Hi, next job is the laser cleaning cell. Refurbishers who take rust and paint off steel rings want to stop blasting by hand. They run the machines themselves and pay for every repair. We need a six-axis robot arm with a laser cleaning head and fume extraction, about 100 a year.

It must reach 1,101 mm to the wrist centre and carry 10 kg at the flange, head included. Some will fit other tools, so make the flange ISO 9409-1-31.5. I want 200°/s on the first three joints, 270°/s on the wrist, and 300° of turn at the base. A pass should clean a strip 25 mm wide with the nozzle at least 100 mm off the part, and fume must stay off the optics. The arm gets washed down, so IP67, in halls at 5 to 40 °C. If power fails with the arm stretched and loaded, it stays put. Running into the base joint's end stop mustn't cost them a big part. Their fitter should be able to change any motor with hand tools, without unbolting the arm.

It stands on the cell's deck: eight M10 threads, 20 mm deep, at the corners and mid-sides of a 400 mm square, with 480 mm square free for its foot. Keep the whole set under 110 kg. Supply is 230 V, 2 kW. The cell brings 100 W of 1064 nm light in a 12 mm fibre that can't bend tighter than 100 mm, compressed air, and an extractor for 40 mm hose. The roof can carry light loads. We have the usual machine builder's shop (machining, sheet metal, welding, printing, assembly), plus foundries, moulders, forges, grinders, platers, electronics assemblers and drive makers we can call on.

The designer's answer:

## What a stretched arm asks

The links set the reach: the shoulder axis A2 stands 25 mm ahead of the base axis A1, the upper arm is 560 mm, and the wrist centre lies 515 mm along and 35 mm across from the elbow axis A3. So 25 + 560 + √(515² + 35²) = 1,101 mm. The flange is 80 mm further out.

The worst static case is the arm level with 10 kg at the flange. The load alone asks 98 N × 1.155 m = 113 N m of A2 and 98 N × 0.595 m = 58 N m of A3. With the links' own weight I estimate 305 and 123 N m. When A1 accelerates, its peak torque also tries to tilt the joints sideways.

## Links held on both sides, motors out of the wrist

| Choice | Taken | Alternative | Why it loses |
|---|---|---|---|
| Shoulder | Upper arm between two cheeks | Arm hung beside the column | A1's 400 N m peak could tilt the A2 reducer's bearing alone. A second bearing 106 mm away makes it a couple of 3.8 kN |
| A6 motor | Across the forearm, with belt and mitre gears | In line behind its reducer | An 88 mm motor would end 56 mm behind the A5 axis, through the A5 drive and outside the wrist's 40 mm radius |
| Cables | Through the hollow A1 and A4 | Loop round the column | 340° round a 208 mm column takes up 617 mm of cable |
| Upper arm | Sand casting | Milled from solid | The block is 720 × 176 × 160 mm, 55 kg of aluminium |

Elbow and wrist repeat the shoulder's fork. At each, the reducer comes through the far cheek and a support bearing sits in the near one. That bearing's outer ring is potted in a seat 0.2 mm wider, so the reducer alone sets the axis and the two can't fight.

## Torque, axis by axis

All reducers are strain wave units with crossed roller output bearings. Ratios for A5 and A6 include the 20:28 belts.

| Axis | Motor, ratio | Rated / peak, N m | Static need, N m | Brake at joint, N m | Speed |
|---|---|---|---|---|---|
| A1 | 1,000 W, 80 | 190 / 400 | none | 320 | 300°/s |
| A2 | 1,700 W, 120 | 367 / 550 | 305 | 540 | 200°/s |
| A3 | 780 W, 120 | 153 / 220 | 123 | 192 | 225°/s |
| A4 | 200 W, 80 | 34 / 70 | 22 | 56 | 381°/s |
| A5 | 100 W, 112 | 22 / 43 | 22 | 39 | 311°/s |
| A6 | 100 W, 70 | 15 / 30 | 15 | 24 | 492°/s |

A2 must lift at full speed: 200°/s through 120:1 is 4,000 rpm, and 4 N m there is 1,680 W. At 100:1 the same motor would give 306 N m, too little for a load at the wrist's limit, and a longer motor would meet the near cover, 2 mm behind it. A3's motor has magnets 57 mm long for its 1.65 N m. With 48 mm it would give 1.4 N m, or 130 N m at the joint, also too little. The wrist needs assume 10 kg centred within 224 mm of the wrist centre (22 N m / 98 N) and 153 mm of the A6 axis, and leave out the wrist's own weight.

The A2 output is held by twelve M6 screws on a 95 mm circle. At about 15.3 kN each and friction of 0.1 they grip 12 × 15,300 × 0.0475 × 0.1 = 872 N m, above the 550 N m peak. The upper arm's shank is about 95 × 96 mm with 6 mm walls. Its section modulus is near 60,000 mm³, so the peak gives 9 MPa.

A1 and A4 hang on their reducers' bearings alone, so both get large ones. I estimate 560 N m of tilt against 850 at A1, and 145 against 187 at A4. A6 hangs on its bearing alone too, but carries only the tool: 98 N × 0.17 m = 17 N m. The gear maker still has to state its limit.

On the wrist belts, the A5 peak pulls 43 / 80 / 0.0134 m / 0.7 efficiency = 57 N, and A6's pulls 64 N. At 38 N a strand neither belt goes slack.

## A stop that gives way first

A lug on the column meets a stainless block on the base. The block's blade is 8 mm thick and 34 mm wide, and is struck 16 mm above its root. It starts to fold at 34 × 8² / 4 × 240 MPa / 16 = 8 kN. It drops over two dowels that stay in the base, so a spare goes on with four screws. The folding blade hardens up to 19 kN; the column's lug then sees 145 MPa, and yields at 170.

## Leads inside, water outside

Fourteen leads rise through a 32 mm acetal tube in A1. The tube is fixed at the top, and its lower end turns in a bush with 0.5 mm of play. With the motor at 85 °C the 36 mm tube grows 36 × 0.00011 × 65 = 0.26 mm, so it stays free.

Nine PTFE lip seals close the turning gaps. Foam gaskets close the covers, with steel rings under the screws that set the squeeze at a third. A membrane vent keeps pressure level, and a plugged port in the elbow housing serves the leak test.

## Light in, fume out

The beam passes a collimator, a fold mirror, two galvanometers and a 254 mm lens, for a field of 40 × 32 mm. Counted from the lens's front, the focus lies 136 mm beyond the suction hood. A tube on the lens reaches 39 mm past the suction port's edge. Air blows down it, so fume would have to travel against the flow to reach the window. This air must be free of oil and dust, and its filter isn't in the model yet.

Fibre, signal cable and air share one conduit, gripped at the head and hung from the roof on a spring balancer. That's a light load, at most (0.7 + 3) kg × 9.81 = 36 N.

## Pieces at 100 a year

| Pieces | Material | Process | What it asks |
|---|---|---|---|
| Base, column, upper arm, elbow housing, forearm, wrist body, hood | A356 | Sand cast, milled | 4 to 6 mm main walls, 1.2° draft, 3 mm stock |
| Six domed covers | PA12 | Powder printed | Steel limiters under screws |
| Gaskets | EPDM foam | Cut from sheet | Flat seats |
| Floor plate | S235 | Laser cut, drilled, zinc plated | Flat |
| Bottom and hand hole covers, connector plate | 304 | Laser cut | Flat |
| Bearing sleeves, wear ring, mitre housing | 420 | Turned, hardened, ground | Seal tracks and seats in reach of the wheel |
| Tool flange, mitre shaft; stop block | 303 | Turned; milled | Bar stock |
| Motor plates, head plate, scanner lid | 6061-T6 | Laser cut; head plate then milled | Flat |
| Scanner body, stays; adapter, seal ring, throat plug, lens snout | 6061-T6 | Milled; turned | Open pockets |
| Guide tubes | Acetal | Turned | Tailstock support |
| Conduit clamp, hose ring | PA6 | Milled | Plate stock |
| Resolver board | FR4 | Etched, assembled | |

Motors, reducers, seals, bearings, belts, gears, optics, connectors, hoses, balancer, prop and washing bag are bought. Reducers, motors and lip seals are made to order, the reducers round standard gear sets.

## Building it, and opening it again

The arm is built on a stand with its base open below, and the harness is drawn into each link before that link's motor goes in. The base is shut last; then comes the leak test. The arm is pinned and bolted to its floor plate, and the head is mounted.

For repair, the A2 and A3 motors come out through the near cheek, and the wrist motors from under the belt covers. The A4 motor needs wrist and forearm off, since the forearm's screws are reached through the fork. The A1 motor comes out only from below. Each motor takes its brake with it, and the arm could drop on the fitter. Before an A2 or A3 motor comes out, an adjustable prop on the deck, strapped to the arm, must hold it where it stopped; before a wrist motor, the tool comes off. The prop comes with each arm and stands on the side to which the arm would fall. It's a screw jack with plug-on steel tubes, for heights up to 25 + 400 + 560 + 515 = 1,500 mm, where an upright arm has its wrist. For A2's motor it goes under elbow or wrist, whichever reaches further out. For A3's it must go under the wrist, since under the elbow it would let the forearm drop. It bears 1 kN; even under the elbow the stretched arm asks only 305 / 0.56 = 545 N of it, and the level forearm asks 123 / 0.515 = 239 N under the wrist.

## Against the brief

The model below leaves out the prop and the washing bag, which are loose. It still lacks a way out for A1's motor and a filter for the lens's air, which must both be in place before its release.

- Reach: met, 1,101 mm.
- Payload 10 kg: to be tested. A load centred 144 mm beyond the flange, the wrist's limit, adds 14 N m to one at the flange. A2 then needs 319 N m and A3 137. With a tenth to spare for the estimated weights that makes 1.1 × 319 = 351 and 1.1 × 137 = 151 N m, and they are rated at 367 and 153. A5 has no such reserve: that load takes all its 22 N m, and the wrist's own weight comes on top. So the load's permitted distance must be cut, or A5's drive made stronger.
- Flange: met, ISO 9409-1-31.5. The head's locating pin stands 22 mm out, so other tools may need a shorter one pressed in.
- Speeds: met at light load, 200°/s at the slowest main joint and 311°/s in the wrist. To be tested at full load: 22 N m at 270°/s takes 104 W, and A5's motor is rated at 100 W. It must hold 0.32 N m at 5,040 rpm, which is 169 W, but only for the 240 / 270 = 0.9 s in which A5 crosses its whole range. The motor's maker must confirm that, or A5 needs a larger one.
- Base turn: 340° for the bare arm; to be tested with hoses, which the arm pushes aside. They also limit the wrist.
- Strip and nozzle gap: met, 32 mm and 136 mm.
- Clean optics: to be tested.
- IP67: to be tested on the arm. The head isn't sealed to IP67, so it must be kept out of the wash. For washing it goes into a bag of coated fabric, which comes with the arm and is strapped tight round tool adapter, conduit and hose. Whether the bag keeps it dry is to be tested.
- 5 to 40 °C: to be tested, after working out how warm the motors get in the sealed arm at 40 °C.
- Power failure: met; every brake exceeds its static need.
- Base stop crash: to be tested. At 300°/s the load alone brings 10 / 2 × (5.24 × 1.18)² = 191 J. Whether the blade can take up the whole swing must be worked out first; if not, it must be larger, and the column's lug stronger to match. A2, A3 and A5 have rubber buffers only; A4 and A6 have software limits.
- Motor change without unbolting: missed at A1; met at A5 and A6, and at A2 and A3 with the prop; to be tested at A4, where the wrist's bonded support bearing must be pulled first. Can the deck have an opening below the arm? With one in the floor plate too, A1's motor could come out downward, once the leads are unplugged at the connector plate and drawn out of its hollow shaft.
- Deck: met, a 430 mm plate on the given threads. The motor plug stands out 294 mm behind the axis, above the deck. That's 54 mm past the free square: does the cell leave room there?
- Mass: not shown yet. By estimate it's 96 kg, or about 104 kg with prop and washing bag, so the set must be weighed. If it's too heavy, the 36 kg floor plate must be lightened. Does the controller's cabinet, not counted here, belong to the set?
- 230 V, 2 kW: to be tested. The motors' ratings add up to 3,880 W, so they can't all run at full power together. The controller must be set to slow the axes before the set draws 2 kW.
- Fibre bend: about 120 mm in the planned loop by estimate; to be tested through the whole motion.
- Laser: the collimator is rated for 100 W at 1064 nm; for mirrors and lens the ratings are still to be obtained.
- Extractor hose: met, 40 mm bore.

design.py (build123d, millimetres) builds the pieces and their assembly, and ends with product, the parts list, where each made piece names the folder of its shop programs. Its other words: bodies: what moves as one, the first standing still; joins: how the copies of a body hold; joints: a tree, each at 0 in the pose drawn; couples: gears, screws, belts and cables; cables: drawn only; order: each copy with the way it comes from, and how far; show: about six seconds of the product at work; stands: false if it is held, hung or bolted down; mounted: what a wall, door or bench holds; bends: pressed aside as the other moves; part_of: the larger machine; yearly: how many are made in a year; spec: the ratings, loads, sizes and flows of such a product; drives: what moves each axis; tools: tool points with their payload; tolerances: datums, sizes and fits that matter, by piece. Part 1 of 5:

FILE: design.py
"""Six-axis arm (10 kg, 1101 mm reach, sealed version) with a scanning laser cleaning head."""

import functools
import math
from bisect import bisect
from collections import namedtuple
from itertools import accumulate

from build123d import *


# ---------------------------------------------------------------- axes
SHOULDER_Z, SHOULDER_X = 400, -25  # A2 over the mounting face; the arm faces -x
UPPER_ARM, ELBOW_OFFSET, FOREARM, FLANGE_X = 560, 35, 515, 80
POSE = {"A1": 37, "A2": -56, "A3": 118, "A4": 90, "A5": 78, "A6": 16}
RANGE = {"A1": (-170, 170), "A2": (-190, 45), "A3": (-120, 156), "A4": (-185, 185), "A5": (-120, 120), "A6": (-350, 350)}

# ---------------------------------------------------------------- shop sizes
PITCH = {3: 0.5, 4: 0.7, 5: 0.8, 6: 1, 8: 1.25, 10: 1.5}
CLEAR = {3: 3.4, 4: 4.5, 5: 5.5, 6: 6.6, 8: 9, 10: 11}
SUNK = {3: 6.5, 4: 8, 5: 10, 6: 11, 10: 20}  # counterbores
CAPTIVE = {3: (6, 0.5), 5: (9, 1), 6: (11, 1.6)}  # hardened washers, captive under screws that clamp aluminium hard
DOWEL_L, DOWEL_OVER = {3: 10, 4: 12, 5: 16, 6: 20, 8: 24}, 0.02
DIAMOND, ROUND = "diamond locating pin", f"dowel pin, {DOWEL_OVER} oversize,"
LEAD, LIP_LEAD = 0.5, (1.5, 4)  # lead-in chamfer; the cone of 20 degrees that opens a lip seal, a side and long
PRESS, SLIP = 0.08, 0.04  # on and off a shaft's diameter
BOND, JOURNAL = 0.04, 0.01  # the gap of a bonded ring; k5, on a support bearing's journal
# A support bearing's seat is so much wider and deeper than its outer ring. The compound cures with the joint built, so the reducer alone sets its line and place.
ALIGN, FLOAT = 0.2, 0.3
NOTCH, NOTCH_L = 3, 4  # zero notches: a setting blade drops into both at an axis's zero
STOCK, DRAFT, WALL = 3, 1.2, 6  # castings
SHELL, WELL_WALL = 3, 1.5  # printed covers
GASKET, GASKET_GAP = 1.5, 1  # closed-cell EPDM, as cut and as squeezed
SHIM = (4, 8)  # rings round the screws of plates, which set that gap
# The long covers have a flange with a rebate for a thick gasket, which stays squeezed by 25 to 40% if the print is 0.3 off
LONG_GASKET, LONG_GAP, GASKET_BAND, COVER_SKIRT, COVER_FLANGE = 4, 2.7, 8, 1.2, 7
# Steel limiters in the printed covers take the screws' force (M3 0.8 N m, M4 1.8 N m) and set the gap: bore, outside, length
LIMITER = {3: (3.2, 4.5, 6), 4: (4.3, 6, 4)}
CORD, GROOVE = 2, (2.8, 1.6)  # O-rings, and their grooves' width and depth
SEAM = 0.6
BREAK = 0.3  # off the cut edges that a hand meets; the programs take it, and it isn't drawn

# ---------------------------------------------------------------- bought drives
# Reducers, motors and lip seals are made to order. The gear maker takes the standard flexspline and wave generator of each size, and cuts
# the ring's teeth and the output bearing's outer race into the housing itself. A1 and A4 hang on that bearing alone, so they have the
# large one of the sealed hollow units: 850 N m of tilt against 560 at A1, and 187 against 145 at A4.
# A1 to A4 have the long cup: 102 x 51 in size 40, 81 x 42 in size 32, 51 x 29 in size 20. The wrist has room for the short one only,
# so it takes size 20, 51 x 14, which bears 24 N m and 51 at the peak at 80 to 1, and 17 and 39 at 50 to 1.
# A unit has its output face at z = 0. The housing begins at "proud", its flange at "seat"; "race" is the rollers' pitch circle.
# A pilot centres each flange, and in A1 to A4 one diamond pin clocks it. The screws carry the torque: at A2 they grip 870 N m, against 550 at the peak.
Unit = namedtuple("Unit", "out proud body seat flange flange_t length pcd screws m out_pcd out_angles out_m out_depth cup cup_l hub race race_z roller spigot pin pins out_pins")
EIGHT, TWELVE = [22.5 + 45 * k for k in range(8)], [15 + 30 * k for k in range(12)]
DIAGONALS = (45, 135, 225, 315)
SIX = [30 + 60 * k for k in range(6)]
THREES = [90 * k + a for k in range(4) for a in (-15, 0, 15)]  # three beside each flat of the motor
UNIT_40_HOLLOW = Unit(118, 6, 140, 16, 175, 28, 67, 158, TWELVE, 6, 88, TWELVE, 6, 10, 102, 51, 58, 133, 15, 8, 0, 6, [0], [0])
UNIT_40 = Unit(110, 6, 127, 40, 150, 14, 71, 139, TWELVE, 6, 95, THREES, 6, 14, 102, 51, 36, 112, 12, 6, 70, 6, [0], [30])
UNIT_32 = Unit(84, 5, 96, 38, 116, 8, 60, 106, EIGHT, 5, 74, THREES, 5, 12, 81, 42, 26, 86, 9, 4, 50, 5, [0], [30])
UNIT_20 = Unit(62, 6, 74, 10, 93, 16, 44, 84, EIGHT, 4, 50, EIGHT, 4, 10, 51, 29, 34, 70, 15, 5, 0, 4, [0], [0])
UNIT_A5 = Unit(46, 4, 56, 25, 70, 5, 30, 63, EIGHT, 3, 32, SIX, 4, 10, 51, 14, 14, 45, 8, 4, 22, 4, [], [180])
UNIT_A6 = Unit(54, 2, 60, 11, 74, 7, 32, 67, EIGHT, 3, 47, EIGHT, 3, 7, 51, 14, 14, 42, 10, 3.5, 0, 3, [], [180])
PINNED_LINKS = {"A4": "Forearm", "A5": "Wrist body", "A6": "Tool flange"}  # no anvil reaches the back of these outputs, so their pins are pressed into the link
SPIGOT_L, HUB_WEB, END_CAP = 3, 6, (20, 4)  # an output's spigot; A2 and A3: the web that the motor's shaft is screwed to, and the cap over that screw
RATIO = {"A1": 80, "A2": 120, "A3": 120, "A4": 80, "A5": 80, "A6": 50}
# A servomotor has its face at z = 0, its shaft above and its body below. "magnets": the rotor's diameter and length; the rated torque
# asks 11 to 14 kPa of the air gap in A1 to A4. A2's is built round a frameless set of 86 x 55, and is fluted for its four screws.
# Keys to DIN 6885 A: width, height over the shaft, length. The hollow shafts take small ones, whose seats leave 2.2 and 1.3 of wall, at 32 and 15 MPa.
Motor = namedtuple("Motor", "frame flange_t corner body length cap cap_len pilot pcd m shaft shaft_len bore plug_r plug_z magnets key")
WRIST_KEY = (2, 0.8, 8)
MOTOR_A1 = Motor(110, 10, 150, 106, 108, 84, 22, 70, 130, 6, 46, 56, 38, 48, -97, (64, 45), (3, 1.2, 14))
MOTOR_A2 = Motor(80, 10, 105, 90, 120, 54, 22, 70, 95, 5, 19, 60, 0, 33, -108, (60, 55), (6, 2.5, 18))
MOTOR_A3 = Motor(60, 8, 81, 60, 115, 40, 20, 50, 70, 5, 14, 50, 0, 25, -109, (36, 57), (5, 2, 14))
MOTOR_A4 = Motor(73, 6, 73, 56, 78, 42, 16, 40, 64, 3, 27, 26, 22, 26, -70, (34, 33), (2, 0.8, 14))
MOTOR_WRIST = Motor(40, 6, 53, 38, 88, 32, 14, 30, 46, 3, 8, 22, 0, 23, -62, (23, 37), WRIST_KEY)
PLUG = (16, 9, 12)  # a motor's angled plugs
TAIL_BUSH = (4.5, 0.5, 1)  # in a hollow motor's cap, it carries the guide tube's free end, which grows when warm: length, play, flange
# bore, outside, width
BEARING_A2, BEARING_A3, BEARING_A5, BEARING_688 = (120, 136, 8), (100, 116, 8), (50, 65, 7), (8, 16, 5)
SEAL_A1, SEAL_A2, SEAL_A3, SEAL_A4, SEAL_A5, SEAL_A6 = (175, 190, 8), (127, 139, 7), (96, 106, 6), (84, 96, 6), (56, 66, 5), (54, 60, 4)
NEAR_SEAL_A2, NEAR_SEAL_A3, NEAR_SEAL_A5, SEAL_RIM = (120, 132, 5), (100, 112, 5), (50, 60, 4), 2  # in front of the support bearings; the rim that they stop on
# diameter, height, stud, and the length that the stud is cut to
BUFFER_LARGE, BUFFER_SMALL, BUFFER_TALL = (20, 8, 6, 7), (12, 4, 4, 3.5), (12, 17, 4, 6)

# ---------------------------------------------------------------- floor plate and base
PLATE, PLATE_T, PLATE_CORNER, PLATE_BOLTS = 430, 25, 6, 200
DECK_DEPTH = 15  # how far the bolts go into the cell's deck
FOOT_X, FOOT_Y, FOOT_T, FOOT_SEAT, FOOT_BOLTS = 209, 207, 26, 22, 170
RELIEF_W, RELIEF_H = 114, 3
BASE_D, BASE_H = 205, 227
BASE_PINS, PIN_D, PIN_L, PIN_SUNK = [(96, 68), (-96, -68)], 6, 30, 14
EARTH_AT, SEAT_D = (64, -97), 63
HATCH_D, HATCH_SEAT_D, HATCH_Z, HATCH_PCD, HATCH_T = 166, 194, 8, 181, 2
BOX_X, BOX_W, BOX_Z0, BOX_Z1, BOX_R, BOX_RIM = 200, 140, 35, 208, 12, 14
BOX_MID, BOX_H = (BOX_Z0 + BOX_Z1) / 2, BOX_Z1 - BOX_Z0
PANEL_T = 3
PANEL_SCREWS = [(x, y) for x in (-62, 62) for y in (-68, 0, 68)] + [(0, -79), (0, 79)]
SOCKET_AT, SOCKET_CUT, SOCKET_FLANGE = (0, -46), (86, 35), (113, 43)  # rectangular connector, size 16 B
SOCKET_SCREWS = [(SOCKET_AT[0] + x * 103 / 2, SOCKET_AT[1] + y * 32 / 2) for x in (-1, 1) for y in (-1, 1)]
VENT_AT, VENT_HOLE = (34, 60), 12.2
DATA_AT, DATA_HOLE = (-34, 60), 16.2
BOARD, BOARD_T, BOARD_AT, BOARD_POST = (100, 64), 1.6, (0, 14), 12
BOARD_HOLES = [(x, y) for x in (-45, 45) for y in (-27, 27)]
PLUG_PITCH = 14
BOARD_PLUGS = [(PLUG_PITCH * (k - 2.5), -26) for k in range(6)]  # one for each resolver
BOARD_INLET = (-24, 22)
A1_FACE, A1_WEB, A1_GRIP, A1_SUNK, A1_NOTCH = 185, 19, 10, 12, 100.5
# A rib leads from the wall, where a riser stands, to the thick web under the A1 unit, and the outer web feeds its own corner with the wall: width, thickness
FEED_RIB, OUTER_WEB = 30, 14
A1_SEAT = A1_FACE + UNIT_40_HOLLOW.seat + UNIT_40_HOLLOW.flange_t
STOP_Z, STOP_H, STOP_X0, STOP_X1, STOP_BLADE, STOP_BLADE_L, STOP_BUFFER = 210, 33, 107, 152, 8, 34, (114, 236)
STOP_W, STOP_FOOT, STOP_ROOF, STOP_PIN = 60, 10, 24, 8  # its foot, and the box's roof under it
STOP_SCREWS, STOP_PINS = [(x, y) for x in (115, 145) for y in (-20, 20)], [(130, -20), (130, 20)]
STOP_PIN_HOLE = 8.2  # the dowels stay in the base, and any spare block drops over both
TIES = {"Base": ((32, 32), 21), "Column": ((32, 32), 22), "Upper arm": ((54, 6.6), 21)}  # round the harness: loop, and its middle over the foot
TIE_FOOT, TIE_SCREW, BASE_TIE_X = 2, 15.5, 42
BACK_THREADS, BACK_DEEP = [(4, (0, -60)), (5, (60, 0))], 11  # in the A1 unit's back, for the column's tie and earth lug
POWER_D, RESOLVER_D, EARTH_D = {"A1": 7, "A2": 7, "A3": 6, "A4": 6, "A5": 6, "A6": 6}, 4.5, 3  # the harness's leads
TUBE_A1, TUBE_A1_RING, TUBE_A1_BUSH = (36, 32, 46, 199), (40, -2.4), 40  # outside, bore, collar, length; its seat, and the O-ring's place in it

# ---------------------------------------------------------------- column
# height, front, back, near side, far side, fullness
COLUMN_ROWS = [(225, -104, 104, -104, 104, 2), (245, -101, 103, -104, 104, 2), (268, -89, 99, -104, 104, 2.1), (292, -76, 93, -105, 105, 2.4),
               (312, -74, 87, -105, 105, 2.9), (335, -89, 81, -106, 106, 3.7), (365, -108, 74, -107, 107, 4.9), (400, -116, 67, -107, 107, 5.5),
               (430, -111, 61, -107, 107, 5.5), (455, -97, 47, -105, 105, 5.5), (475, -76, 26, -96, 96, 5.5), (485, -56, 6, -83, 83, 5),
               (490, -39, -11, -60, 60, 4), (491, -30, -20, -42, 42, 3)]
SKIRT_Z, COLUMN_FLOOR, COLUMN_GAP = A1_SEAT, 237, 52
COLUMN_RING = (174, 249)  # takes the A1 unit's screws
SADDLE = [(-140, 232), (-25, 306), (130, 289)]  # the floor between the cheeks
SADDLE_WALL, CHEEK_ROOT = 8, (7, 13)  # the near and the far cheek's wall; the far one feeds the saddle as the casting freezes
LUG, LUG_W = [(-92, 226), (-130, 226), (-130, 239), (-108, 248), (-92, 256)], 20
LUG_ROOT = (40, 252)  # the solid behind it, from the wall to the ring: width and top
OVAL_AT, OVAL, OVAL_Y, OVAL_HOLES = (-7, 277), (54, 26), 108, 26
GAUGE_A2, GAUGE_D, GAUGE_Y = (43, 469), 20, 70  # boss for the mastering gauge
A2_FACE, A2_WEB = 30, 11
A2_SEAT = A2_FACE + UNIT_40.seat
A2_BEARING_Y = 60
NEAR_SEAT, NEAR_COVER_D, NEAR_OPENING, NEAR_PCD, NEAR_ROOM = 93, 162, 138, 149, 128
NEAR_ANGLES = [25 + 60 * k for k in range(6)]
NEAR_GASKET_D, FAR_GASKET_D = 160, 175
FAR_COVER_Z, FAR_PCD, FAR_ANGLES = 310, 164, SIX
FAR_SHUT_WELL = 150  # this screw lies well inside the dome; the others' wells are open to the rim

# ---------------------------------------------------------------- upper arm: x from A2 to A3, y to the back, z to the far side
LINK_ROWS = [(-88, -88, 88, -48, 48, 5), (12, -86, 87, -48, 48, 5), (60, -65, 80, -48, 48, 5), (100, -47, 76, -48, 48, 5), (170, -31, 73, -48, 48, 5),
             (250, -22, 72, -48, 48, 5), (305, -22, 70, -48, 48, 5), (330, -25, 69, -53, 53, 4.5), (352, -31, 69, -69, 69, 3.8),
             (375, -37, 69, -90, 90, 3.8), (400, -44, 69, -103, 103, 4.8), (440, -53, 70, -108, 108, 6.5), (500, -64, 71, -108, 108, 7),
             (550, -71, 72, -108, 108, 7), (632, -72, 72, -108, 108, 7)]
LINK_ENDS = dict(start=(88, "z"), end=(72, "z"))
DRUM_FACE, DRUM_PADS = 50, (150, 134)  # far and near
LINK_GAP, LINK_SEAT, LINK_CHANNEL = 54, 80, 61
CROTCH = [(330, -80), (436, -16), (446, 4), (394, 94)]  # the floor between the cheeks
CROTCH_WALL = 8
CHANNEL_END, CHANNEL_R, FAR_CHANNEL = (412, 13), 34, ((462, 7), 36)
LINK_TIE = (441, 4)  # its screw, in the end of the crotch's wall
LINK_EARTH = (421, 33, -62)
LINK_SCREWS = [(623.5, 0), (587, 57), (587, -57), (505, 61), (505, -54), (438, 59), (438, -42), (372, 16)]
ELBOW_COVER_X = 366
ELBOW_SCOOPS, SCOOP = LINK_SCREWS[3:5], (9, 21, 14)  # the middle screws' wells widen to the dome: from and to over the seat, and across
GAUGE_A3, GAUGE_A3_D, GAUGE_A3_Z = (592, -71), 16, 74
MASTER = {"A2": -94, "A3": 129}  # where each gauge meets its reference screw
MARK_A2 = tuple(Vector(GAUGE_A2[1] - SHOULDER_Z, GAUGE_A2[0] - SHOULDER_X).rotate(Axis.Z, 90 + MASTER["A2"]))[:2]
A3_FACE, A3_WEB, A3_BEARING_Z = 42, 9, 62
# The sleeves that carry the support bearings sit in a shallow pilot and are screwed to the hub, whose bore passes the motor
SLEEVE_WALL, SLEEVE_IN, SLEEVE_COLLAR, SLEEVE_NOSE, SLEEVE_HOLE, HUB_T = 7, 4, (2, 2), (0.6, 1.6), 3.2, 13
HUB_A2, HUB_A3 = (bearing[0] - 2 * SLEEVE_WALL + 1 for bearing in (BEARING_A2, BEARING_A3))
# The upper arm is too long for the close mill, so its pilot is wider: the A2 sleeve is set true to the axis with a dial, in retaining compound, and then screwed tight
SLEEVE_PILOT = {BEARING_A2: BEARING_A2[0] + 0.1, BEARING_A3: BEARING_A3[0]}
SLEEVE_ANGLES = {BEARING_A2: TWELVE, BEARING_A3: EIGHT}

# ---------------------------------------------------------------- elbow housing: x from A3 along the forearm
ELBOW_ROWS = [(-66, -64, 77, -50, 50, 4), (14, -62, 79, -50, 50, 4), (45, -47, 82, -50, 50, 3.6), (78, -29, 83, -50, 50, 3),
              (120, -22, 84, -50, 50, 2.5), (165, -18, 86, -51, 51, 2.15), (203, -17, 87, -52, 52, 2)]
ELBOW_FACE, ELBOW_PADS, ELBOW_END = 52, (118, 112), 200
MARK_A3 = tuple(Vector(GAUGE_A3[0] - UPPER_ARM, GAUGE_A3[1]).rotate(Axis.Z, MASTER["A3"]))[:2]
MARK_A3_BOSS, MARK_A3_D, MARK_A3_Z = (37, 74), 22, 46
TEST_PORT, TEST_PORT_FACE = (93, 30, -49), 10  # the arm is tested for leaks through it
A4_FACE, A4_WEB, A4_RING, A4_NOTCH = 196, 8, 15, (51, 50)
A4_SEAT = A4_FACE - UNIT_20.seat - UNIT_20.flange_t
# The hand hole on the far side opens on the A4 motor's plugs and the guide tube's mouth
HAND_AT, HAND_HOLE, HAND_PLATE, HAND_Z, HAND_WALL, HAND_T = (111, 34), (68, 56), (94, 82), 46, 13, 2
HAND_SCREWS = [(x, y) for x in (-28, 12) for y in (-34.5, 34.5)] + [(40.5, -22), (40.5, 22), (-40.5, 0)]
ELBOW_EARTH, EARTH_SHELF, EARTH_FACE = (134, 15, 38), 8, 16  # the lug's shelf and spot face
STRAP_Z, STRAP_AT = -56, 180 + sum(RANGE["A3"]) / 2  # the tie round harness and A3 motor faces the upper arm's tie at the middle of A3's range
TUBE_A4, TUBE_NOSE, TUBE_COLLAR, TUBE_RECESS, TUBE_A4_BUSH = (20, 17, 36, 126), 76, (39, 2), (40, 2.2), 24
WRIST_LEADS = {("A5", "power"): (4.7, 47), ("A6", "power"): (4.7, 133), ("A5", "resolver"): (5.2, 320), ("A6", "resolver"): (5.2, 220),
               ("forearm", "earth"): (6, 270)}  # radius and angle of each in that tube

# ---------------------------------------------------------------- forearm: x from the wrist centre, z along A5
FOREARM_ROWS = [(-317, -51, 51, -51, 51, 2), (-270, -50, 50, -50, 50, 2), (-238, -49, 49, -50, 50, 2.2), (-220, -49, 49, -52, 52, 2.8),
                (-204, -48, 48, -60, 60, 3.9), (-188, -48, 48, -66, 66, 5.2), (-165, -48, 48, -67, 67, 6), (-10, -48, 48, -67, 67, 6), (48, -48, 48, -67, 67, 6)]
FOREARM_ENDS = dict(end=(48, "z"))
FOREARM_START, SPIGOT_END = ELBOW_END + 1 - FOREARM, A4_FACE - 5 - FOREARM
FOREARM_WALL, FORK_GAP, FORK_SEAT, THROAT, THROAT_WALL, THROAT_D = 5, 39, 51, -85, 7, 60
THROAT_RING, THROAT_FLANGE, THROAT_PCD = (THROAT_D, -3.4), (74, 64, 3), 67  # the plug's O-ring; its flange, across the flats, and thickness
WEAR_RING, WEAR_PRESS = 78, 0.06  # the bore of the A4 seal's track
FORK_EARTH, A5_NOTCH = (-147, -33.25), 46
WINDOW, LEDGE_Z, LEDGE_T, POCKET = (-183, -92, 56), 41, 8, (-184, -90, 77)  # from, to, width
POCKET_BOSSES, POCKET_BOSS_R = [(-136.5, 40), (-136.5, -40)], 4.7  # between the motor plates, for two of the cover's screws
FORK_SCREWS = [(-194, 20), (-194, -20), *POCKET_BOSSES, (-78, 38), (-78, -38), (-26, 38), (-26, -38), (34, 22), (34, -22)]
BELT_COVER_X, BELT_GASKET_X = -216, -199
BELT_NOSE_R = 60  # the cover's nose is cut back on this arc, and ends in a land of 1.2 or more
FORK_POCKET = (-70, -43, 56, 45)  # from, to, width, floor
A5_FACE, A5_WEB, A5_BEARING_Z, A5_BUFFER_Y, A5_SCREW_GRIP = 20, 6, 43.5, 39, 3
A5_SEAT = A5_FACE + UNIT_A5.seat
BELT_PITCH, BELT_W, BELT_TEETH, PULLEY_TEETH = 3, 9, {"A5": 100, "A6": 130}, (20, 28)  # HTD 3M
# Each strand carries 38 N, so none goes slack under a pull of 76 N: the joints' peaks pull 57 and 64 N, the brakes 37.
# At 0.02 kg/m the span then rings at 190 Hz on A5 and 137 Hz on A6.
BELT_NEWTONS = 38
BELT_BACK, BELT_LAND, BELT_TOOTH = 0.8, 0.38, [(0.35, 1.15), (0.88, 0.55), (1.1, 0)]  # from the pitch line; half a tooth
PULLEY_Z, PULLEY_L, PULLEY_BOSS, PULLEY_RIM = 51, 12, 0.6, 0.8
MOTOR_PLATE, MOTOR_PLATE_T, SLOTS, SLOT_TRAVEL = (42, 75), 4, [(x, y) for x in (-11, 11) for y in (-32.5, 32.5)], 3

# ---------------------------------------------------------------- wrist body: x along A6
WRIST_ROWS = [(-40, -40, 40, -35, 35, 4), (6, -40, 40, -35, 35, 4), (26, -39, 39, -36, 36, 2.8), (49, -38, 38, -37, 37, 2.1)]
WRIST_FACE, WRIST_PAD, NOSE_X, A6_FACE = 37, 73, 46, 64
GEAR_ROOM, GEAR_WAY, CARTRIDGE_D, CARTRIDGE_Z = 26, 26, 48, 22
CARTRIDGE_PCD, CARTRIDGE_SCREWS, CARTRIDGE_PULLS, CARTRIDGE_GRIP, CARTRIDGE_RECESS = 38, (60, 120, 240, 300), (0, 180), 18, 30
CARTRIDGE_RING = (CARTRIDGE_D, 32)  # the O-ring that shuts the gear room, which is filled to a third with synthetic gear grease, NLGI 1
MESH_SHIM = (8, 14, 0.5)  # behind each mitre gear, picked to set the backlash
MITRE_MODULE, MITRE_TEETH, MITRE_FACE, MITRE_BACK, MITRE_HUB, MITRE_SCREW = 1, 20, 4.3, 20, 16, 16.5
SHAFT_D, SHAFT_FLAT, SHAFT_END = 8, 3.5, 9
SEAL_RING_L, A6_NOTCH = 16, (33.5, 22.5, 0.8)  # radius in the ring, and radius and depth in the flange
# ISO 9409-1-31.5: circle, pilot, centring bore, pin
ISO_PCD, ISO_PILOT, ISO_BORE, ISO_PIN, FLANGE_T, FLANGE_SPIGOT = 31.5, 40, 20, 5, 6, 24

# ---------------------------------------------------------------- laser head: y up the head, z away from the flange
ADAPTER_D, ADAPTER_T, ADAPTER_PCD, ADAPTER_SEAT, ADAPTER_PILOT, TOOL_PIN_L = 63, 16, 50, 5, 4, 28
ADAPTER_ANGLES = (60, 150, 240, 330)  # the head's screws lie clear of the galvanometer
HEAD_T = 8
HEAD_Z = ADAPTER_T + HEAD_T  # the plate's front
HEAD_OUTLINE = [(62, 78), (-78, 78), (-78, -40), (-146, -48), (-146, -120), (-58, -128), (-44, -215), (20, -252), (62, -252)]
HEAD_WINDOWS = [((-8, 56), (84, 28)), ((-55, 0), (32, 26)), ((46, 0), (16, 26)), ((0, -79), (62, 72)), ((-80, -84), (52, 54)), ((0, -168), (44, 76)), ((32, -228), (40, 26))]
STAY_FEET, STAY_LEAN, STAY_L, STAY_W, STAY_T, STAY_HOLES = [(-65, 46), (47, 46)], 10, 146, 22, 10, 18
CLAMP, CLAMP_BOLTS, CLAMP_SLIT, CLAMP_BORE, CLAMP_FLUTE = (135, 35, 112), 112, 1, 80, (84, 12, 3)
WASHER = (6.4, 12, 1.6)
FIBRE, SIGNAL, AIR = (12, -8, 88), (8, 28, 72), (9, 36, 102)  # diameter, and x and z where each passes the clamp
STAR_T, STAR_Y = 12, 186  # the rubber star that grips them there
CLAMP_AT = (STAY_FEET[0][0] + CLAMP_BOLTS / 2 + STAY_L * math.sin(math.radians(STAY_LEAN)),
            STAY_FEET[0][1] + STAY_L * math.cos(math.radians(STAY_LEAN)), HEAD_Z + STAY_T + CLAMP[2] / 2)
RING_D, RING_BORE, RING_H, RING_SEAT, RING_AT, RING_SCREWS = 60, 48, 28, 13, (-98, 30), [(-47, 40), (-47, 20)]  # x and z from the clamp's middle
SCANNER_W, SCANNER_Y0, SCANNER_Y1, SCANNER_Z, SCANNER_R = 100, -122, -35, 106, 5
SCANNER_SCREWS = [(x, y) for x in (-40, 40) for y in (-45, -112)]
# The beam comes down from the collimator, crosses by the fold mirror and both galvanometers, and leaves by lens and hood: a field of 40 x 32, 254 under the lens.
BEAM_IN, BEAM_OUT, BEAM_Y = (-18, 88), (10, 66), -78  # x and z of the beam
BACK_POCKETS, BACK_DEPTH = [(64, 75), (88, 51)], 20  # they lighten the scanner
DEEP_POCKET, DEEP_DEPTH = [(-44, -63), (-44, -100), (-28, -116), (-13, -116), (-13, -94)], 68
CAVITY, CAVITY_R, CAVITY_Z = [(-34, -55), (-34, -66), (0, -100), (30, -100), (30, -55)], 7, 50
WELL, MIRROR_Z = [(-10, -55), (-10, -85), (5, -100), (30, -100), (30, -55)], 80  # the cavity's deep part leaves a ledge for the fold mirror
LID, LID_T, LID_Y = (92, 68), 4, -83
LID_SCREWS = [(x, y) for x in (-40, 40) for y in (-28, 28)]
COLLIMATOR_D, GALVO_D, GALVO_L, LENS_THREAD, LENS_PITCH, MIRROR = 24, 20, 38, 36, 1.5, (16, 20, 3)
LENS_D, LENS_L, LENS_GROOVE = 44, 30, (41, 20, 24)
OPTIC_FLANGE_T, COLLIMATOR_FLANGE, GALVO_FLANGE = 4, (29, 36), (26, 34)
COLLIMATOR_SCREWS = [(x, y) for x in (-9.5, 9.5) for y in (-14.5, 14.5)]
GALVO_SCREWS, GALVO_PIN, GALVO_PIN_D = [(8, 13), (-8, -13)], (-8, 13), 3
# Purge air crosses the lens's window and leaves down the snout, past the suction port
SNOUT_D, SNOUT_BORE, SNOUT_END, SNOUT_COLLAR, SNOUT_AIR, SNOUT_STEM, SNOUT_HOLE = 34, 30, 100, (54, 17, 42), (26, 35), 12, 12
HOOD_Z = 63  # its middle
HOOD_ROWS = [(-273, -31, 11, -15, 21, 3.5), (-245, -41, 30, -27, 30, 4.5), (-214, -49, 48, -37, 38, 6), (-190, -50, 50, -38, 39, 6), (-119, -50, 50, -38, 39, 6)]
HOOD_TOP, HOOD_TIP, HOOD_WALL = -122.5, -270, 4
HOOD_SCREWS = [(x, y) for x in (-30, 30) for y in (-140, -196)]
SPIGOT_AT, SPIGOT_D, SPIGOT_BORE, SPIGOT_Z, PURGE_AT, PURGE_Z = (-22, -166), 40, 34, (106, 121), (4, -238), 100
DRIVER, DRIVER_SCREWS, DRIVER_PLUG = (84, 62, 38), [(x, y) for x in (-49, 49) for y in (-22, 22)], (32, 50)
VALVE, VALVE_AT, VALVE_SCREWS, VALVE_PORTS = (26, 60, 24), (-124, -84), [(0, -24), (0, 24)], (12, -16)

# ---------------------------------------------------------------- hoses: rib pitch, rib as (share of the pitch, diameter), bore
CONDUIT_RIBS = (30, [(0, 80), (0.1, 86), (0.45, 88), (0.9, 85)], 72)
HOSE_RIBS = (8, [(0, 41.5), (0.3, 46), (0.7, 46)], SPIGOT_D)
CONDUIT_LOOP = [(3, 254, 90), (-30, 294, 95), (-84, 312, 100), (-145, 305, 95), (-202, 277, 70), (-234, 237, 20), (-229, 210, -45), (-203, 224, -108)]
# The fibre is stiff, and sweeps wide in the loop; it is rated for a bend radius of 100
FIBRE_LOOP = [(-21, 253, 91), (-52, 293, 97), (-96, 319, 97), (-147, 326, 93), (-195, 316, 79), (-234, 290, 58), (-258, 258, 24), (-263, 228, -19),
              (-252, 210, -66), (-221, 208, -131), (-166, 270, -229)]
HOSE_DROP = [(-32, -162, 156), (-58, -146, 170), (-79, -108, 163), (-85, -52, 155), (-80, 23, 145), (-80, 88, 127)]
HOSE_RISE = [(-87, 218, 106), (-98, 243, 66)]
# in the column's frame, where they hang behind the arm
CONDUIT_SPAN = [(-715, 85, 775), (-675, 175, 865), (-616, 200, 949), (-540, 200, 985), (-458, 200, 979), (-342, 200, 936), (-194, 200, 922), (-33, 200, 1000), (69, 200, 1083)]
HOSE_SPAN = [(-640, 20, 735), (-590, 190, 810), (-460, 295, 935), (-348, 300, 991), (-193, 300, 1036), (30, 300, 1108)]
HANGER_AT, HANGER_DROP = 3, 350  # which of the conduit's points, and how far up to the balancer
WORKPIECE, WORKPIECE_AT = (290, 120, 43), (-659, 268)

# ---------------------------------------------------------------- where the links stand
UPRIGHT = Plane(origin=(0, 0, 0), x_dir=(0, 0, 1), z_dir=(0, 1, 0))
FRONT = Plane.XZ  # x to the right, y up, z toward the viewer
FLIP = Rot(180, 0, 0)
ALONG_X, ALONG_Y = Rot(0, 90, 0), Rot(-90, 0, 0)
SHOULDER = Pos(SHOULDER_X, 0, SHOULDER_Z) * UPRIGHT.location  # A2 in the column, z to the far side
REAR = Plane(origin=(BOX_X, 0, BOX_MID), x_dir=(0, 1, 0), z_dir=(1, 0, 0)).location  # the connector box's mouth
DECK = Pos(0, 0, DECK_DEPTH)  # the face of the cell's deck
BASE = DECK * Pos(0, 0, PLATE_T)
COLUMN = BASE * Rot(0, 0, -POSE["A1"])
LINK = COLUMN * SHOULDER * Rot(0, 0, -90 - POSE["A2"])
ELBOW = LINK * Pos(UPPER_ARM, 0, 0) * Rot(0, 0, -POSE["A3"])
FORK = ELBOW * Pos(FOREARM, ELBOW_OFFSET, 0) * Rot(POSE["A4"], 0, 0)
WRIST = FORK * Rot(0, 0, -POSE["A5"])
FLANGE = WRIST * Pos(FLANGE_X, 0, 0) * Rot(POSE["A6"], 0, 0) * Plane(origin=(0, 0, 0), x_dir=(0, 0, 1), z_dir=(1, 0, 0)).location  # z out of the tool face


# ================================================================ sculpted bodies
def section(x, y0, y1, z0, z1, n, mid, slope):
    """The outline across X at x: y0 to y1 wide at height mid, z0 to z1 high. n: 2 an ellipse, 6 nearly square. Both halves lean in by slope, the draft."""
    y, half, edges = (y0 + y1) / 2, (y1 - y0) / 2, []
    for high in (z1 - mid, z0 - mid):
        lean = min(slope * abs(high), 0.6 * half)
        turns = [k * math.pi / 400 for k in range(401)]
        rise = [abs(math.sin(t)) ** (2 / n) if 0 < k < 400 else 0 for k, t in enumerate(turns)]
        fine = [(y + (half - lean * r) * math.copysign(abs(math.cos(t)) ** (2 / n), math.cos(t)), mid + high * r) for t, r in zip(turns, rise)]
        run = [0, *accumulate(math.dist(a, b) for a, b in zip(fine, fine[1:]))]
        spots = [(bisect(run, s := run[-1] * k / 16) - 1, s) for k in range(1, 16)]
        inner = [[a + (b - a) * (s - run[i]) / (run[i + 1] - run[i]) for a, b in zip(fine[i], fine[i + 1])] for i, s in spots]
        ways = [Vector(0, -lean, way * high).normalized() * (run[-1] / 16) for way in (1, -1)]
        edges.append(Edge.make_spline([Vector(x, *p) for p in (fine[0], *inner, fine[-1])], ways, parameters=list(range(17)), scale=False))
    return Wire(edges)


def barrel(row, depth):
    """Rows that close an end as a barrel about Z."""
    x, y0, y1, z0, z1, n, mid = row
    y, out = (y0 + y1) / 2, []
    for f in (0.12, 0.2, 0.3, 0.4, 0.5, 0.6, 0.7, 0.8, 0.87, 0.93, 0.97, 0.99, 1):
        fz = 1 - (1 - f) ** 4 * 1.3
        out.append((x + depth * (1 - math.sqrt(1 - f * f)), y + (y0 - y) * f, y + (y1 - y) * f, mid + (z0 - mid) * fz, mid + (z1 - mid) * fz, n, mid))
    return out


def even(rows):
    """Rows at even steps, on curves that pass through the given ones and never overshoot them."""
    steps = [math.hypot(b[0] - a[0], max(abs(v - u) for u, v in zip(a[1:5], b[1:5]))) for a, b in zip(rows, rows[1:])]
    rates = [[(v - u) / h for u, v in zip(a, b)] for a, b, h in zip(rows, rows[1:], steps)]
    slopes = [rates[0], *([2 * p * q / (p + q) if p * q > 0 else 0 for p, q in zip(a, b)] for a, b in zip(rates, rates[1:])), rates[-1]]
    out, count = [], min(max(round(sum(steps) / 11), 18), 52)
    for i in range(count):
        s, k = i * sum(steps) / (count - 1), 0
        while k < len(steps) - 1 and s > steps[k]:
            s, k = s - steps[k], k + 1
        t, h = s / steps[k], steps[k]
        out.append([(1 + 2 * t) * (1 - t) ** 2 * a + t * (1 - t) ** 2 * h * p + t * t * (3 - 2 * t) * b + t * t * (t - 1) * h * q
                    for a, b, p, q in zip(rows[k], rows[k + 1], slopes[k], slopes[k + 1])])
    return out


def body(rows, wall=0.0, start=None, end=None, at=Plane.XY):
    """A smooth solid along X through rows (x, y0, y1, z0, z1, n); with wall, the room inside it. start and end close it as a barrel of that radius."""
    rows = [(*r[:6], 0) for r in rows]
    if wall:
        near = [(rows[max(k - 1, 0)], rows[min(k + 1, len(rows) - 1)]) for k in range(len(rows))]
        rows = [(r[0], *(r[i] + wall * math.hypot(1, (b[i] - a[i]) / (b[0] - a[0])) * (1 if i % 2 else -1) for i in range(1, 5)), *r[5:]) for r, (a, b) in zip(rows, near)]
    for way, how in ((1, start), (-1, end)):
        first, rest = (rows[0], rows[1:]) if way > 0 else (rows[-1], rows[-2::-1])
        first = (first[0] + way * (wall if how else -bool(wall)), *first[1:])
        rows = ((barrel(first, way * (how[0] - wall)) if how else [first]) + rest)[::way]
    rows = even(rows)
    near = [(rows[max(k - 1, 0)], rows[min(k + 1, len(rows) - 1)]) for k in range(len(rows))]
    steep = [min(math.hypot(1, max(abs(b[1] - a[1]), abs(b[2] - a[2])) / (b[0] - a[0])), 2) for a, b in near]
    return Solid.make_loft([at * section(*r, math.tan(math.radians(DRAFT)) * s) for r, s in zip(rows, steep)])


# ================================================================ features
UP = (Align.CENTER, Align.CENTER, Align.MIN)
CUT = Mode.SUBTRACT


def polar(pcd, angles, z=0):
    return [Pos(pcd / 2 * math.cos(math.radians(a)), pcd / 2 * math.sin(math.radians(a)), z) for a in angles]


def spots(points, z=0):
    return [Pos(x, y, z) for x, y in points]


def on(frame, places):
    return [frame * place for place in places]


def rod(d, z0, z1, mode=Mode.ADD):
    with Locations((0, 0, min(z0, z1))):
        Cylinder(d / 2, abs(z1 - z0), align=UP, mode=mode)


def boss(d, z0, z1, mode=Mode.ADD):
    """A cast boss: d across at z1, with draft toward z0."""
    with Locations(Pos(0, 0, z0) * Rot(0 if z1 > z0 else 180, 0, 0)):
        Cone(d / 2 + abs(z1 - z0) * math.tan(math.radians(1.5 * DRAFT)), d / 2, abs(z1 - z0), align=UP, mode=mode)


def block(x0, x1, y0, y1, z0, z1, mode=Mode.ADD):
    with Locations(((x0 + x1) / 2, (y0 + y1) / 2, (z0 + z1) / 2)):
        Box(abs(x1 - x0), abs(y1 - y0), abs(z1 - z0), mode=mode)


def turned(profile):
    """A solid of revolution about Z through (diameter, z) points; a third value chamfers that corner."""
    points = []
    for before, here, after in zip(profile[-1:] + profile[:-1], profile, profile[1:] + profile[:1]):
        corner = Vector(here[0] / 2, 0, here[1])
        points += [corner + (Vector(p[0] / 2, 0, p[1]) - corner).normalized() * here[2] for p in (before, after)] if len(here) > 2 else [corner]
    return Solid.revolve(Face(Wire.make_polygon(points)), 360, Axis.Z)


def seat(d, mouth, floor):
    """A bore from mouth to floor, with a lead-in."""
    way = math.copysign(1, mouth - floor)
    add(turned([(0, floor), (d, floor), (d, mouth - way * LEAD), (d + 2 * LEAD, mouth), (0, mouth)]), mode=CUT)


def tapped(m, depth, over=0):
    """A blind thread down from z = 0, drilled three pitches deeper; over: how far the face may stand higher."""
    core, drilled = m - PITCH[m], depth + 3 * PITCH[m]
    add(turned([(0, over), (m, over), (m, -depth), (core, -depth), (core, -drilled), (0, -drilled - core / 2 * math.tan(math.radians(20)))]), mode=CUT)


def dowelled(d):
    """A blind reamed hole down from z = 0, for half a dowel."""
    drill, depth = d - 0.2, DOWEL_L[d] / 2 + 2.5
    add(turned([(0, 0), (d, 0), (d, -depth + 1), (drill, -depth + 1), (drill, -depth - 1), (0, -depth - 1 - drill / 2 * math.tan(math.radians(20)))]), mode=CUT)


def slot(length, width, at=(0, 0)):
    with BuildSketch() as sketch:
        with Locations(at):
            SlotOverall(length, width)
    return sketch.sketch


def zero_notch(r, depth=NOTCH_L):
    """Down from z = 0, and open along x from that radius."""
    prism(slot(12 + NOTCH, NOTCH, (r + 6, 0)), -depth, 0, mode=CUT)


def key_place(z, shaft=SHAFT_D, key=WRIST_KEY):
    """On a shaft, opposite a set screw's flat: the floor of the key's seat, z outward."""
    return Rot(0, 0, 180) * Pos(0, 0, z) * ALONG_X * Pos(0, 0, shaft / 2 + key[1] - key[0])


def key_seat(z, shaft=SHAFT_D, key=WRIST_KEY):
    prism(slot(key[2], key[0]), 0, key[0], key_place(z, shaft, key), CUT)


def keyway(bore, key, z0, z1):
    block(0, -bore / 2 - key[1] - 0.2, -key[0] / 2 - 0.01, key[0] / 2 + 0.01, z0, z1, CUT)


def ring_groove(bore, z):
    """For an O-ring that seals in that bore."""
    width, depth = GROOVE
    add(turned([(bore - 2 * depth, z - width / 2), (bore + 1, z - width / 2), (bore + 1, z + width / 2), (bore - 2 * depth, z + width / 2)]), mode=CUT)


def outline(points, radius=0):
    with BuildSketch() as sketch:
        with BuildLine():
            Polyline(*points, close=True)
        make_face()
        if radius:
            fillet(sketch.vertices(), radius)
    return sketch.sketch


def oblong(width, height, radius, at=(0, 0)):
    with BuildSketch() as sketch:
        with Locations(at):
            RectangleRounded(width, height, radius)
    return sketch.sketch


def pear(a, ra, b, rb):
    """Two circles and the tangents between them."""
    way = math.atan2(b[1] - a[1], b[0] - a[0])
    open_ = math.acos((ra - rb) / math.dist(a, b))
    on = lambda c, r, t: (c[0] + r * math.cos(way + t), c[1] + r * math.sin(way + t))
    with BuildSketch() as sketch:
        with BuildLine():
            ThreePointArc(on(a, ra, open_), on(a, ra, math.pi), on(a, ra, -open_))
            Line(on(a, ra, -open_), on(b, rb, -open_))
            ThreePointArc(on(b, rb, -open_), on(b, rb, 0), on(b, rb, open_))
            Line(on(b, rb, open_), on(a, ra, open_))
        make_face()
    return sketch.sketch


def prism(sketch, z0, z1, at=Location(), mode=Mode.ADD):
    """The sketch drawn out from z0 to z1 of the place at."""
    add(at * Solid.extrude(Pos(0, 0, z0) * sketch.face(), (0, 0, z1 - z0)), mode=mode)


def drafted(sketch, half, at=Location(), mode=Mode.ADD):
    """The sketch on the parting, drawn out to both sides with draft."""
    one = Solid.extrude_taper(sketch.face(), (0, 0, half), DRAFT)
    add(at * one.fuse(one.mirror(Plane.XY)), mode=mode)


def output_holes(unit, z0, z1):
    """Through a link's web, for the screws and the dowel of a reducer's output."""
    with Locations(polar(unit.out_pcd, unit.out_angles)):
        rod(CLEAR[unit.out_m], z0, z1, CUT)
    with Locations(polar(unit.out_pcd, unit.out_pins)):
        rod(unit.pin, z0, z1, CUT)


def housing_holes(unit, depth):
    """Down from z = 0, for the screws and the dowel of a reducer's flange."""
    with Locations(polar(unit.pcd, unit.screws)):
        tapped(unit.m, depth)
    with Locations(polar(unit.pcd, unit.pins)):
        dowelled(unit.pin)


def support_seat(bearing, seal, gap, z):
    """In the near cheek, from outside: the support bearing, its lip seal."""
    seat(bearing[1] + ALIGN, -z - bearing[2], FLOAT - z)
    seat(seal[1], FLOAT - z, -gap - SEAL_RIM)
    rod((seal[0] + seal[1]) / 2, -gap - SEAL_RIM, -gap + 1, CUT)


def sleeve_holes(bearing, z=0):
    return polar(bearing[0] - SLEEVE_WALL, SLEEVE_ANGLES[bearing], z)


def sleeve_seat(bearing, hub, face):
    """In the near side of an inner link: the sleeve's pilot and threads, and the hub's bore."""
    seat(SLEEVE_PILOT[bearing], -face, SLEEVE_IN - face)
    rod(hub, -face, HUB_T + 1 - face, CUT)
    with Locations(sleeve_holes(bearing)):
        rod(3, SLEEVE_IN - face, HUB_T - face, CUT)


def on_line(a, b, share):
    """A place on the line from a to b of the XY plane, with z square to it, to the left."""
    a, b = Vector(*a), Vector(*b)
    return Plane(origin=a + (b - a) * share, x_dir=(0, 0, 1), z_dir=Vector(0, 0, 1).cross(b - a)).location


# ================================================================ floor plate and base
def deck_bolts():
    return [(x, y) for x in (-PLATE_BOLTS, 0, PLATE_BOLTS) for y in (-PLATE_BOLTS, 0, PLATE_BOLTS) if x or y]


def foot_bolts():
    return [(x * FOOT_BOLTS / 2, y * FOOT_BOLTS / 2) for x in (-1, 1) for y in (-1, 1)]


def foot_seats():
    """For the bolts and the earth lug: the inner and outer end of each."""
    return [((1.06 * x, 1.23 * y), (1.5 * x, 1.7 * y)) for x, y in foot_bolts()] + [((EARTH_AT[0], EARTH_AT[1] - 24), (EARTH_AT[0], EARTH_AT[1] - 45))]


def make_floor_plate():
    with BuildPart() as plate:
        with BuildSketch():
            RectangleRounded(PLATE, PLATE, PLATE_CORNER)
        extrude(amount=PLATE_T)
        with Locations(spots(deck_bolts())):
            rod(CLEAR[10], 0, PLATE_T, CUT)
        with Locations(spots(foot_bolts())):
            rod(10, 0, PLATE_T, CUT)
        with Locations(spots(BASE_PINS)):
            seat(PIN_D, PLATE_T, 0)
    return plate.part


@functools.cache
def base_outside():
    with BuildPart() as base:
        rod(BASE_D, 0, BASE_H + STOCK + 1)
        drafted(outline([(x * FOOT_X / 2, z) for x, z in ((-1, -STOCK - 1), (1, -STOCK - 1), (1, FOOT_T), (-1, FOOT_T))]), FOOT_Y / 2, FRONT.location)
        prism(oblong(FOOT_X + 2, FOOT_Y + 2, 10), -10, 300, mode=Mode.INTERSECT)
        with BuildSketch(Plane(REAR).offset(-BOX_X)):  # connector box, with draft from the middle
            lean = BOX_W / 2 * math.tan(math.radians(DRAFT))
            Polygon(*[(s * y, s * z) for s in (1, -1) for y, z in ((BOX_W / 2, lean - BOX_H / 2), (BOX_W / 2, BOX_H / 2 - lean), (0, BOX_H / 2))], align=None)
            fillet([v for v in vertices() if abs(v.X) > 1], BOX_R)
        extrude(amount=BOX_X + STOCK + 1)
        drafted(outline([(BASE_D / 2 - 10, BOX_Z1 - 4), (STOP_X1 + 4, BOX_Z1 - 4), (STOP_X1 + 4, STOP_Z + 2), (BASE_D / 2 - 10, STOP_Z + 2)]), STOP_W / 2 + 3, FRONT.location)
    return base.part

@functools.cache
def base_inside():
    room, web, out = BASE_D - 2 * WALL, A1_FACE - A1_WEB, UNIT_40_HOLLOW.out
    with BuildPart() as core:
        prism(oblong(BOX_W - 2 * WALL, BOX_H - 2 * WALL - 2, BOX_R - 4), -BOX_X, -BOX_RIM, REAR)
        prism(oblong(BOX_W - 2 * BOX_RIM, BOX_H - 2 * BOX_RIM, 8), -BOX_RIM - 2, 30, REAR)
        rod(BASE_D, web + 4, 300, CUT)
        rod(MOTOR_A1.corner + 4, web - 2, 300, CUT)
        block(BASE_D / 2 - 10, STOP_X1 + 4, -STOP_W / 2, STOP_W / 2, STOP_Z - STOP_ROOF, 300, CUT)
        add(turned([(0, -30), (HATCH_D, -30), (HATCH_D, 21), (room, 26, 4), (room, web + 4, 4), (MOTOR_A1.corner + 12, web + 4), (MOTOR_A1.corner + 4, web - 2),
                    (MOTOR_A1.pilot - 2 * STOCK, web - 2), (MOTOR_A1.pilot - 2 * STOCK, A1_FACE + STOCK), (out - 2 * STOCK, A1_FACE + STOCK),
                    (out - 2 * STOCK, A1_FACE + 6), (out + 12, A1_FACE + 6), (MOTOR_A1.corner + 6, web + 4 + OUTER_WEB), (room, web + 4 + OUTER_WEB, 4),
                    (room, BASE_H - 24, 4), (SEAL_A1[0] + 6, BASE_H - 14), (SEAL_A1[0] + 6, BASE_H + STOCK), (BASE_D, BASE_H + STOCK),
                    (BASE_D, BASE_H + 30), (0, BASE_H + 30)]))
        block(-FEED_RIB / 2, FEED_RIB / 2, -BASE_D / 2, -out / 2, web - 2, A1_FACE + STOCK, CUT)
    return core.part


def make_base():
    web, unit = A1_FACE - A1_WEB, UNIT_40_HOLLOW
    with BuildPart() as base:
        add(base_outside())
        add(base_inside(), mode=CUT)
        block(-200, 200, -200, 200, -20, 0, CUT)  # underside: four pads, and the hatch between them
        block(-200, 200, -RELIEF_W / 2, RELIEF_W / 2, 0, RELIEF_H, CUT)
        block(-RELIEF_W / 2, RELIEF_W / 2, -200, 200, 0, RELIEF_H, CUT)
        rod(HATCH_SEAT_D, 0, HATCH_Z, CUT)
        rod(MOTOR_A1.corner + 14, web - 3, web, CUT)
        seat(MOTOR_A1.pilot, web, A1_FACE + 4)
        rod(300, BASE_H, BASE_H + 10, CUT)  # top: seal and pilot of A1
        seat(SEAL_A1[1], BASE_H, BASE_H - SEAL_A1[2])
        rod(unit.out + 24, A1_FACE + 4, A1_FACE + 12, CUT)
        seat(unit.out, A1_FACE + 4, A1_FACE)
        with Locations(Pos(0, 0, BASE_H) * Rot(0, 0, 90)):
            zero_notch(A1_NOTCH)
        with BuildPart(mode=CUT):  # pad of the stop block
            block(BASE_D / 2 - 20, STOP_X1 + 10, -STOP_W, STOP_W, STOP_Z, STOP_Z + 5)
            rod(2 * STOP_X0 - 2, STOP_Z, STOP_Z + 5, CUT)
        block(BOX_X, BOX_X + 10, -100, 100, 0, 300, CUT)
        with Locations(spots(foot_bolts())):
            rod(CLEAR[10], 0, FOOT_T, CUT)
        with BuildSketch(Plane.XY.offset(FOOT_SEAT)):  # seats, open to the side
            for near, far in foot_seats():
                SlotCenterPoint(((near[0] + far[0]) / 2, (near[1] + far[1]) / 2), far, SEAT_D)
        extrude(amount=FOOT_T - FOOT_SEAT + 1, mode=CUT)
        with Locations(spots(BASE_PINS)):
            rod(PIN_D, 0, FOOT_T + 1, CUT)
        output_holes(unit, web, A1_FACE)
        with Locations(polar(unit.out_pcd, unit.out_angles)):
            rod(A1_SUNK, web, A1_FACE - A1_GRIP, CUT)
        with Locations(polar(MOTOR_A1.pcd, DIAGONALS, web)), Locations(FLIP):
            tapped(6, 12)
        with Locations(polar(HATCH_PCD, SIX, HATCH_Z)), Locations(FLIP):
            tapped(4, 8)
        with Locations(spots(STOP_SCREWS, STOP_Z)):
            tapped(8, 17)
        with Locations(spots(STOP_PINS, STOP_Z)):
            dowelled(STOP_PIN)
        with Locations(REAR), Locations(spots(PANEL_SCREWS)):
            tapped(4, 8)
        with Locations((*EARTH_AT, FOOT_SEAT)):
            tapped(5, 11)
    return base.part


def make_bottom_cover():
    with BuildPart() as cover:
        with BuildSketch():
            Circle(HATCH_SEAT_D / 2 - 1)
            with Locations(polar(HATCH_PCD, SIX)):
                Circle(CLEAR[4] / 2, mode=CUT)
            with Locations((BASE_TIE_X + TIE_SCREW, 0)):  # clinch stud
                Circle(4 / 2, mode=CUT)
        extrude(amount=HATCH_T)
    return cover.part


def make_bottom_gasket():
    return ring_gasket(HATCH_SEAT_D - 1, HATCH_D + 1, polar(HATCH_PCD, SIX), SHIM[1])


def board_posts():
    return [(x + BOARD_AT[0], y + BOARD_AT[1]) for x, y in BOARD_HOLES]


def panel_face(hole):
    with BuildSketch() as face:
        RectangleRounded(BOX_W - 1, BOX_H - 3, BOX_R)
        with Locations(PANEL_SCREWS):
            Circle(hole / 2, mode=CUT)
    return face.sketch


def make_connector_plate():
    with BuildPart() as plate:
        with BuildSketch():
            add(panel_face(CLEAR[4]))
            add(oblong(*SOCKET_CUT, 3, SOCKET_AT), mode=CUT)
            with Locations(DATA_AT):
                Circle(DATA_HOLE / 2, mode=CUT)
            with Locations(VENT_AT):
                Circle(VENT_HOLE / 2, mode=CUT)
            with Locations(board_posts()):  # clinch studs
                Circle(3 / 2, mode=CUT)
            with Locations(SOCKET_SCREWS):  # tapped
                Circle(4 / 2, mode=CUT)
        extrude(amount=PANEL_T)
    return plate.part


def make_connector_gasket():
    with BuildPart() as gasket:
        with BuildSketch():
            add(panel_face(SHIM[1]))
            RectangleRounded(BOX_W - 2 * BOX_RIM, BOX_H - 2 * BOX_RIM, 8, mode=CUT)
        extrude(amount=GASKET)
    return gasket.part


def make_resolver_board():
    with BuildPart() as board:
        with BuildSketch():
            Rectangle(*BOARD)
            with Locations(BOARD_HOLES):
                Circle(3.2 / 2, mode=CUT)
        extrude(amount=BOARD_T)
    return board.part


def make_stop_block():
    """In a crash the blade folds, from 8 kN up to 19 as it hardens, and the block is changed. Screws and dowels hold 40 kN;
    at 19 kN the column's lug sees 145 MPa, and A356-T6 yields at 170."""
    with BuildPart() as stop:
        prism(oblong(STOP_X1 - STOP_X0, STOP_W, 4, ((STOP_X0 + STOP_X1) / 2, 0)), 0, STOP_FOOT)
        block(STOP_X0, STOP_X0 + STOP_BLADE_L, -STOP_BLADE / 2, STOP_BLADE / 2, STOP_FOOT, STOP_H)
        with Locations(spots(STOP_SCREWS)):
            rod(CLEAR[8], 0, STOP_FOOT, CUT)
        with Locations(spots(STOP_PINS)):
            rod(STOP_PIN_HOLE, 0, STOP_FOOT, CUT)
        with Locations(Pos(STOP_BUFFER[0], 0, STOP_BUFFER[1] - STOP_Z) * FRONT.location):  # thread for both buffers
            rod(4, -STOP_BLADE / 2, STOP_BLADE / 2, CUT)
    return stop.part


def tube_a1_profile():
    """Hangs by its collar in the back of the A1 unit, where an O-ring keeps it tight; its foot runs in the motor's bush."""
    (d, bore, collar, length), plug = TUBE_A1, TUBE_A1_RING[0] + PRESS
    return [(bore, -length, LEAD), (d, -length, LEAD), (d, -5), (plug, -5, 0.3), (plug, 0), (collar, 0), (collar, 3, LEAD), (bore, 3, 1.5)]


def make_a1_guide_tube():
    with BuildPart() as tube:
        add(turned(tube_a1_profile()))
        ring_groove(*TUBE_A1_RING)
    return tube.part


# ================================================================ column
@functools.cache
def column_skin(wall=0):
    rows = COLUMN_ROWS
    if wall:  # the room's own crown, a wall lower
        rows = [r for r in rows if r[0] < 460] + [(472, -81, 31, -98, 98, 5.5), (480, -70, 20, -92, 92, 5.5)]
    return body(rows, wall, at=UPRIGHT)


def saddle(lower=0):
    """What lies between the cheeks."""
    return outline([(x, z - lower) for x, z in SADDLE] + [(SADDLE[-1][0], 530), (SADDLE[0][0], 530)])


def a2_buffers():
    return [FRONT.location * on_line(a, b, share) for a, b, share in ((SADDLE[0], SADDLE[1], 0.64), (SADDLE[1], SADDLE[2], 0.6))]


def sides():
    """Near and far: x to the back, y up or down, z outward."""
    return [FRONT.location, ALONG_Y]


def oval_holes():
    return [Pos(OVAL_AT[0] + x * OVAL_HOLES / 2, 0, OVAL_AT[1]) * side * Pos(0, 0, OVAL_Y) for side in sides() for x in (-1, 1)]


@functools.cache
def column_outside():
    with BuildPart() as column:
        add(column_skin())
        block(-200, 200, A2_SEAT + STOCK, 200, FAR_COVER_Z + STOCK, 600, CUT)  # where the covers go
        with Locations(SHOULDER):
            rod(NEAR_COVER_D - 2 * STOCK, -NEAR_SEAT - STOCK, -200, CUT)
        drafted(outline(LUG), LUG_W / 2, FRONT.location)
        with Locations(Pos(GAUGE_A2[0], 0, GAUGE_A2[1]) * FRONT.location):
            boss(GAUGE_D, 0, GAUGE_Y)
        for side in sides():
            at = Pos(OVAL_AT[0], 0, OVAL_AT[1]) * side
            add(Solid.make_loft([at * Pos(0, 0, OVAL_Y - sunk) * Wire.make_ellipse(OVAL[0] / 2 + sunk / 4, OVAL[1] / 2 + sunk / 4) for sunk in (14, 0)]))
    return column.part


@functools.cache
def column_inside():
    with BuildPart() as core:
        add(column_skin(WALL))
        block(-200, 200, -200, 200, 200, COLUMN_FLOOR, CUT)
        rod(COLUMN_RING[0], COLUMN_FLOOR, COLUMN_RING[1], CUT)
        block(-200, 6 - COLUMN_RING[0] / 2, -LUG_ROOT[0] / 2, LUG_ROOT[0] / 2, COLUMN_FLOOR, LUG_ROOT[1], CUT)
        prism(saddle(SADDLE_WALL + 1), -COLUMN_GAP - CHEEK_ROOT[1], COLUMN_GAP + CHEEK_ROOT[0], FRONT.location, CUT)
        block(-200, 200, COLUMN_GAP, 200, FAR_COVER_Z - WALL, 600, CUT)
        with Locations(SHOULDER):  # bearing boss and cover seat of the near cheek
            rod(BEARING_A2[1] + 18, -COLUMN_GAP, -A2_BEARING_Y - BEARING_A2[2], CUT)
            rod(NEAR_COVER_D + 2 * WALL, -NEAR_SEAT + 9, -200, CUT)
        block(-200, 200, -200, 0, SHOULDER_Z + 68, 600, CUT)
        with Locations(oval_holes()):
            rod(16, -16, 0, CUT)
        prism(saddle(), -COLUMN_GAP, COLUMN_GAP, FRONT.location)
        rod(UNIT_40_HOLLOW.body - 2 * STOCK, A1_SEAT - 30, COLUMN_RING[1] + 1)
        with Locations(SHOULDER):
            rod(UNIT_40.body - 2 * STOCK, 0, 110)
            rod(NEAR_SEAL_A2[0], -135, 0)
            rod(NEAR_OPENING - 2 * STOCK, -135, -A2_BEARING_Y - BEARING_A2[2] + 1)
    return core.part
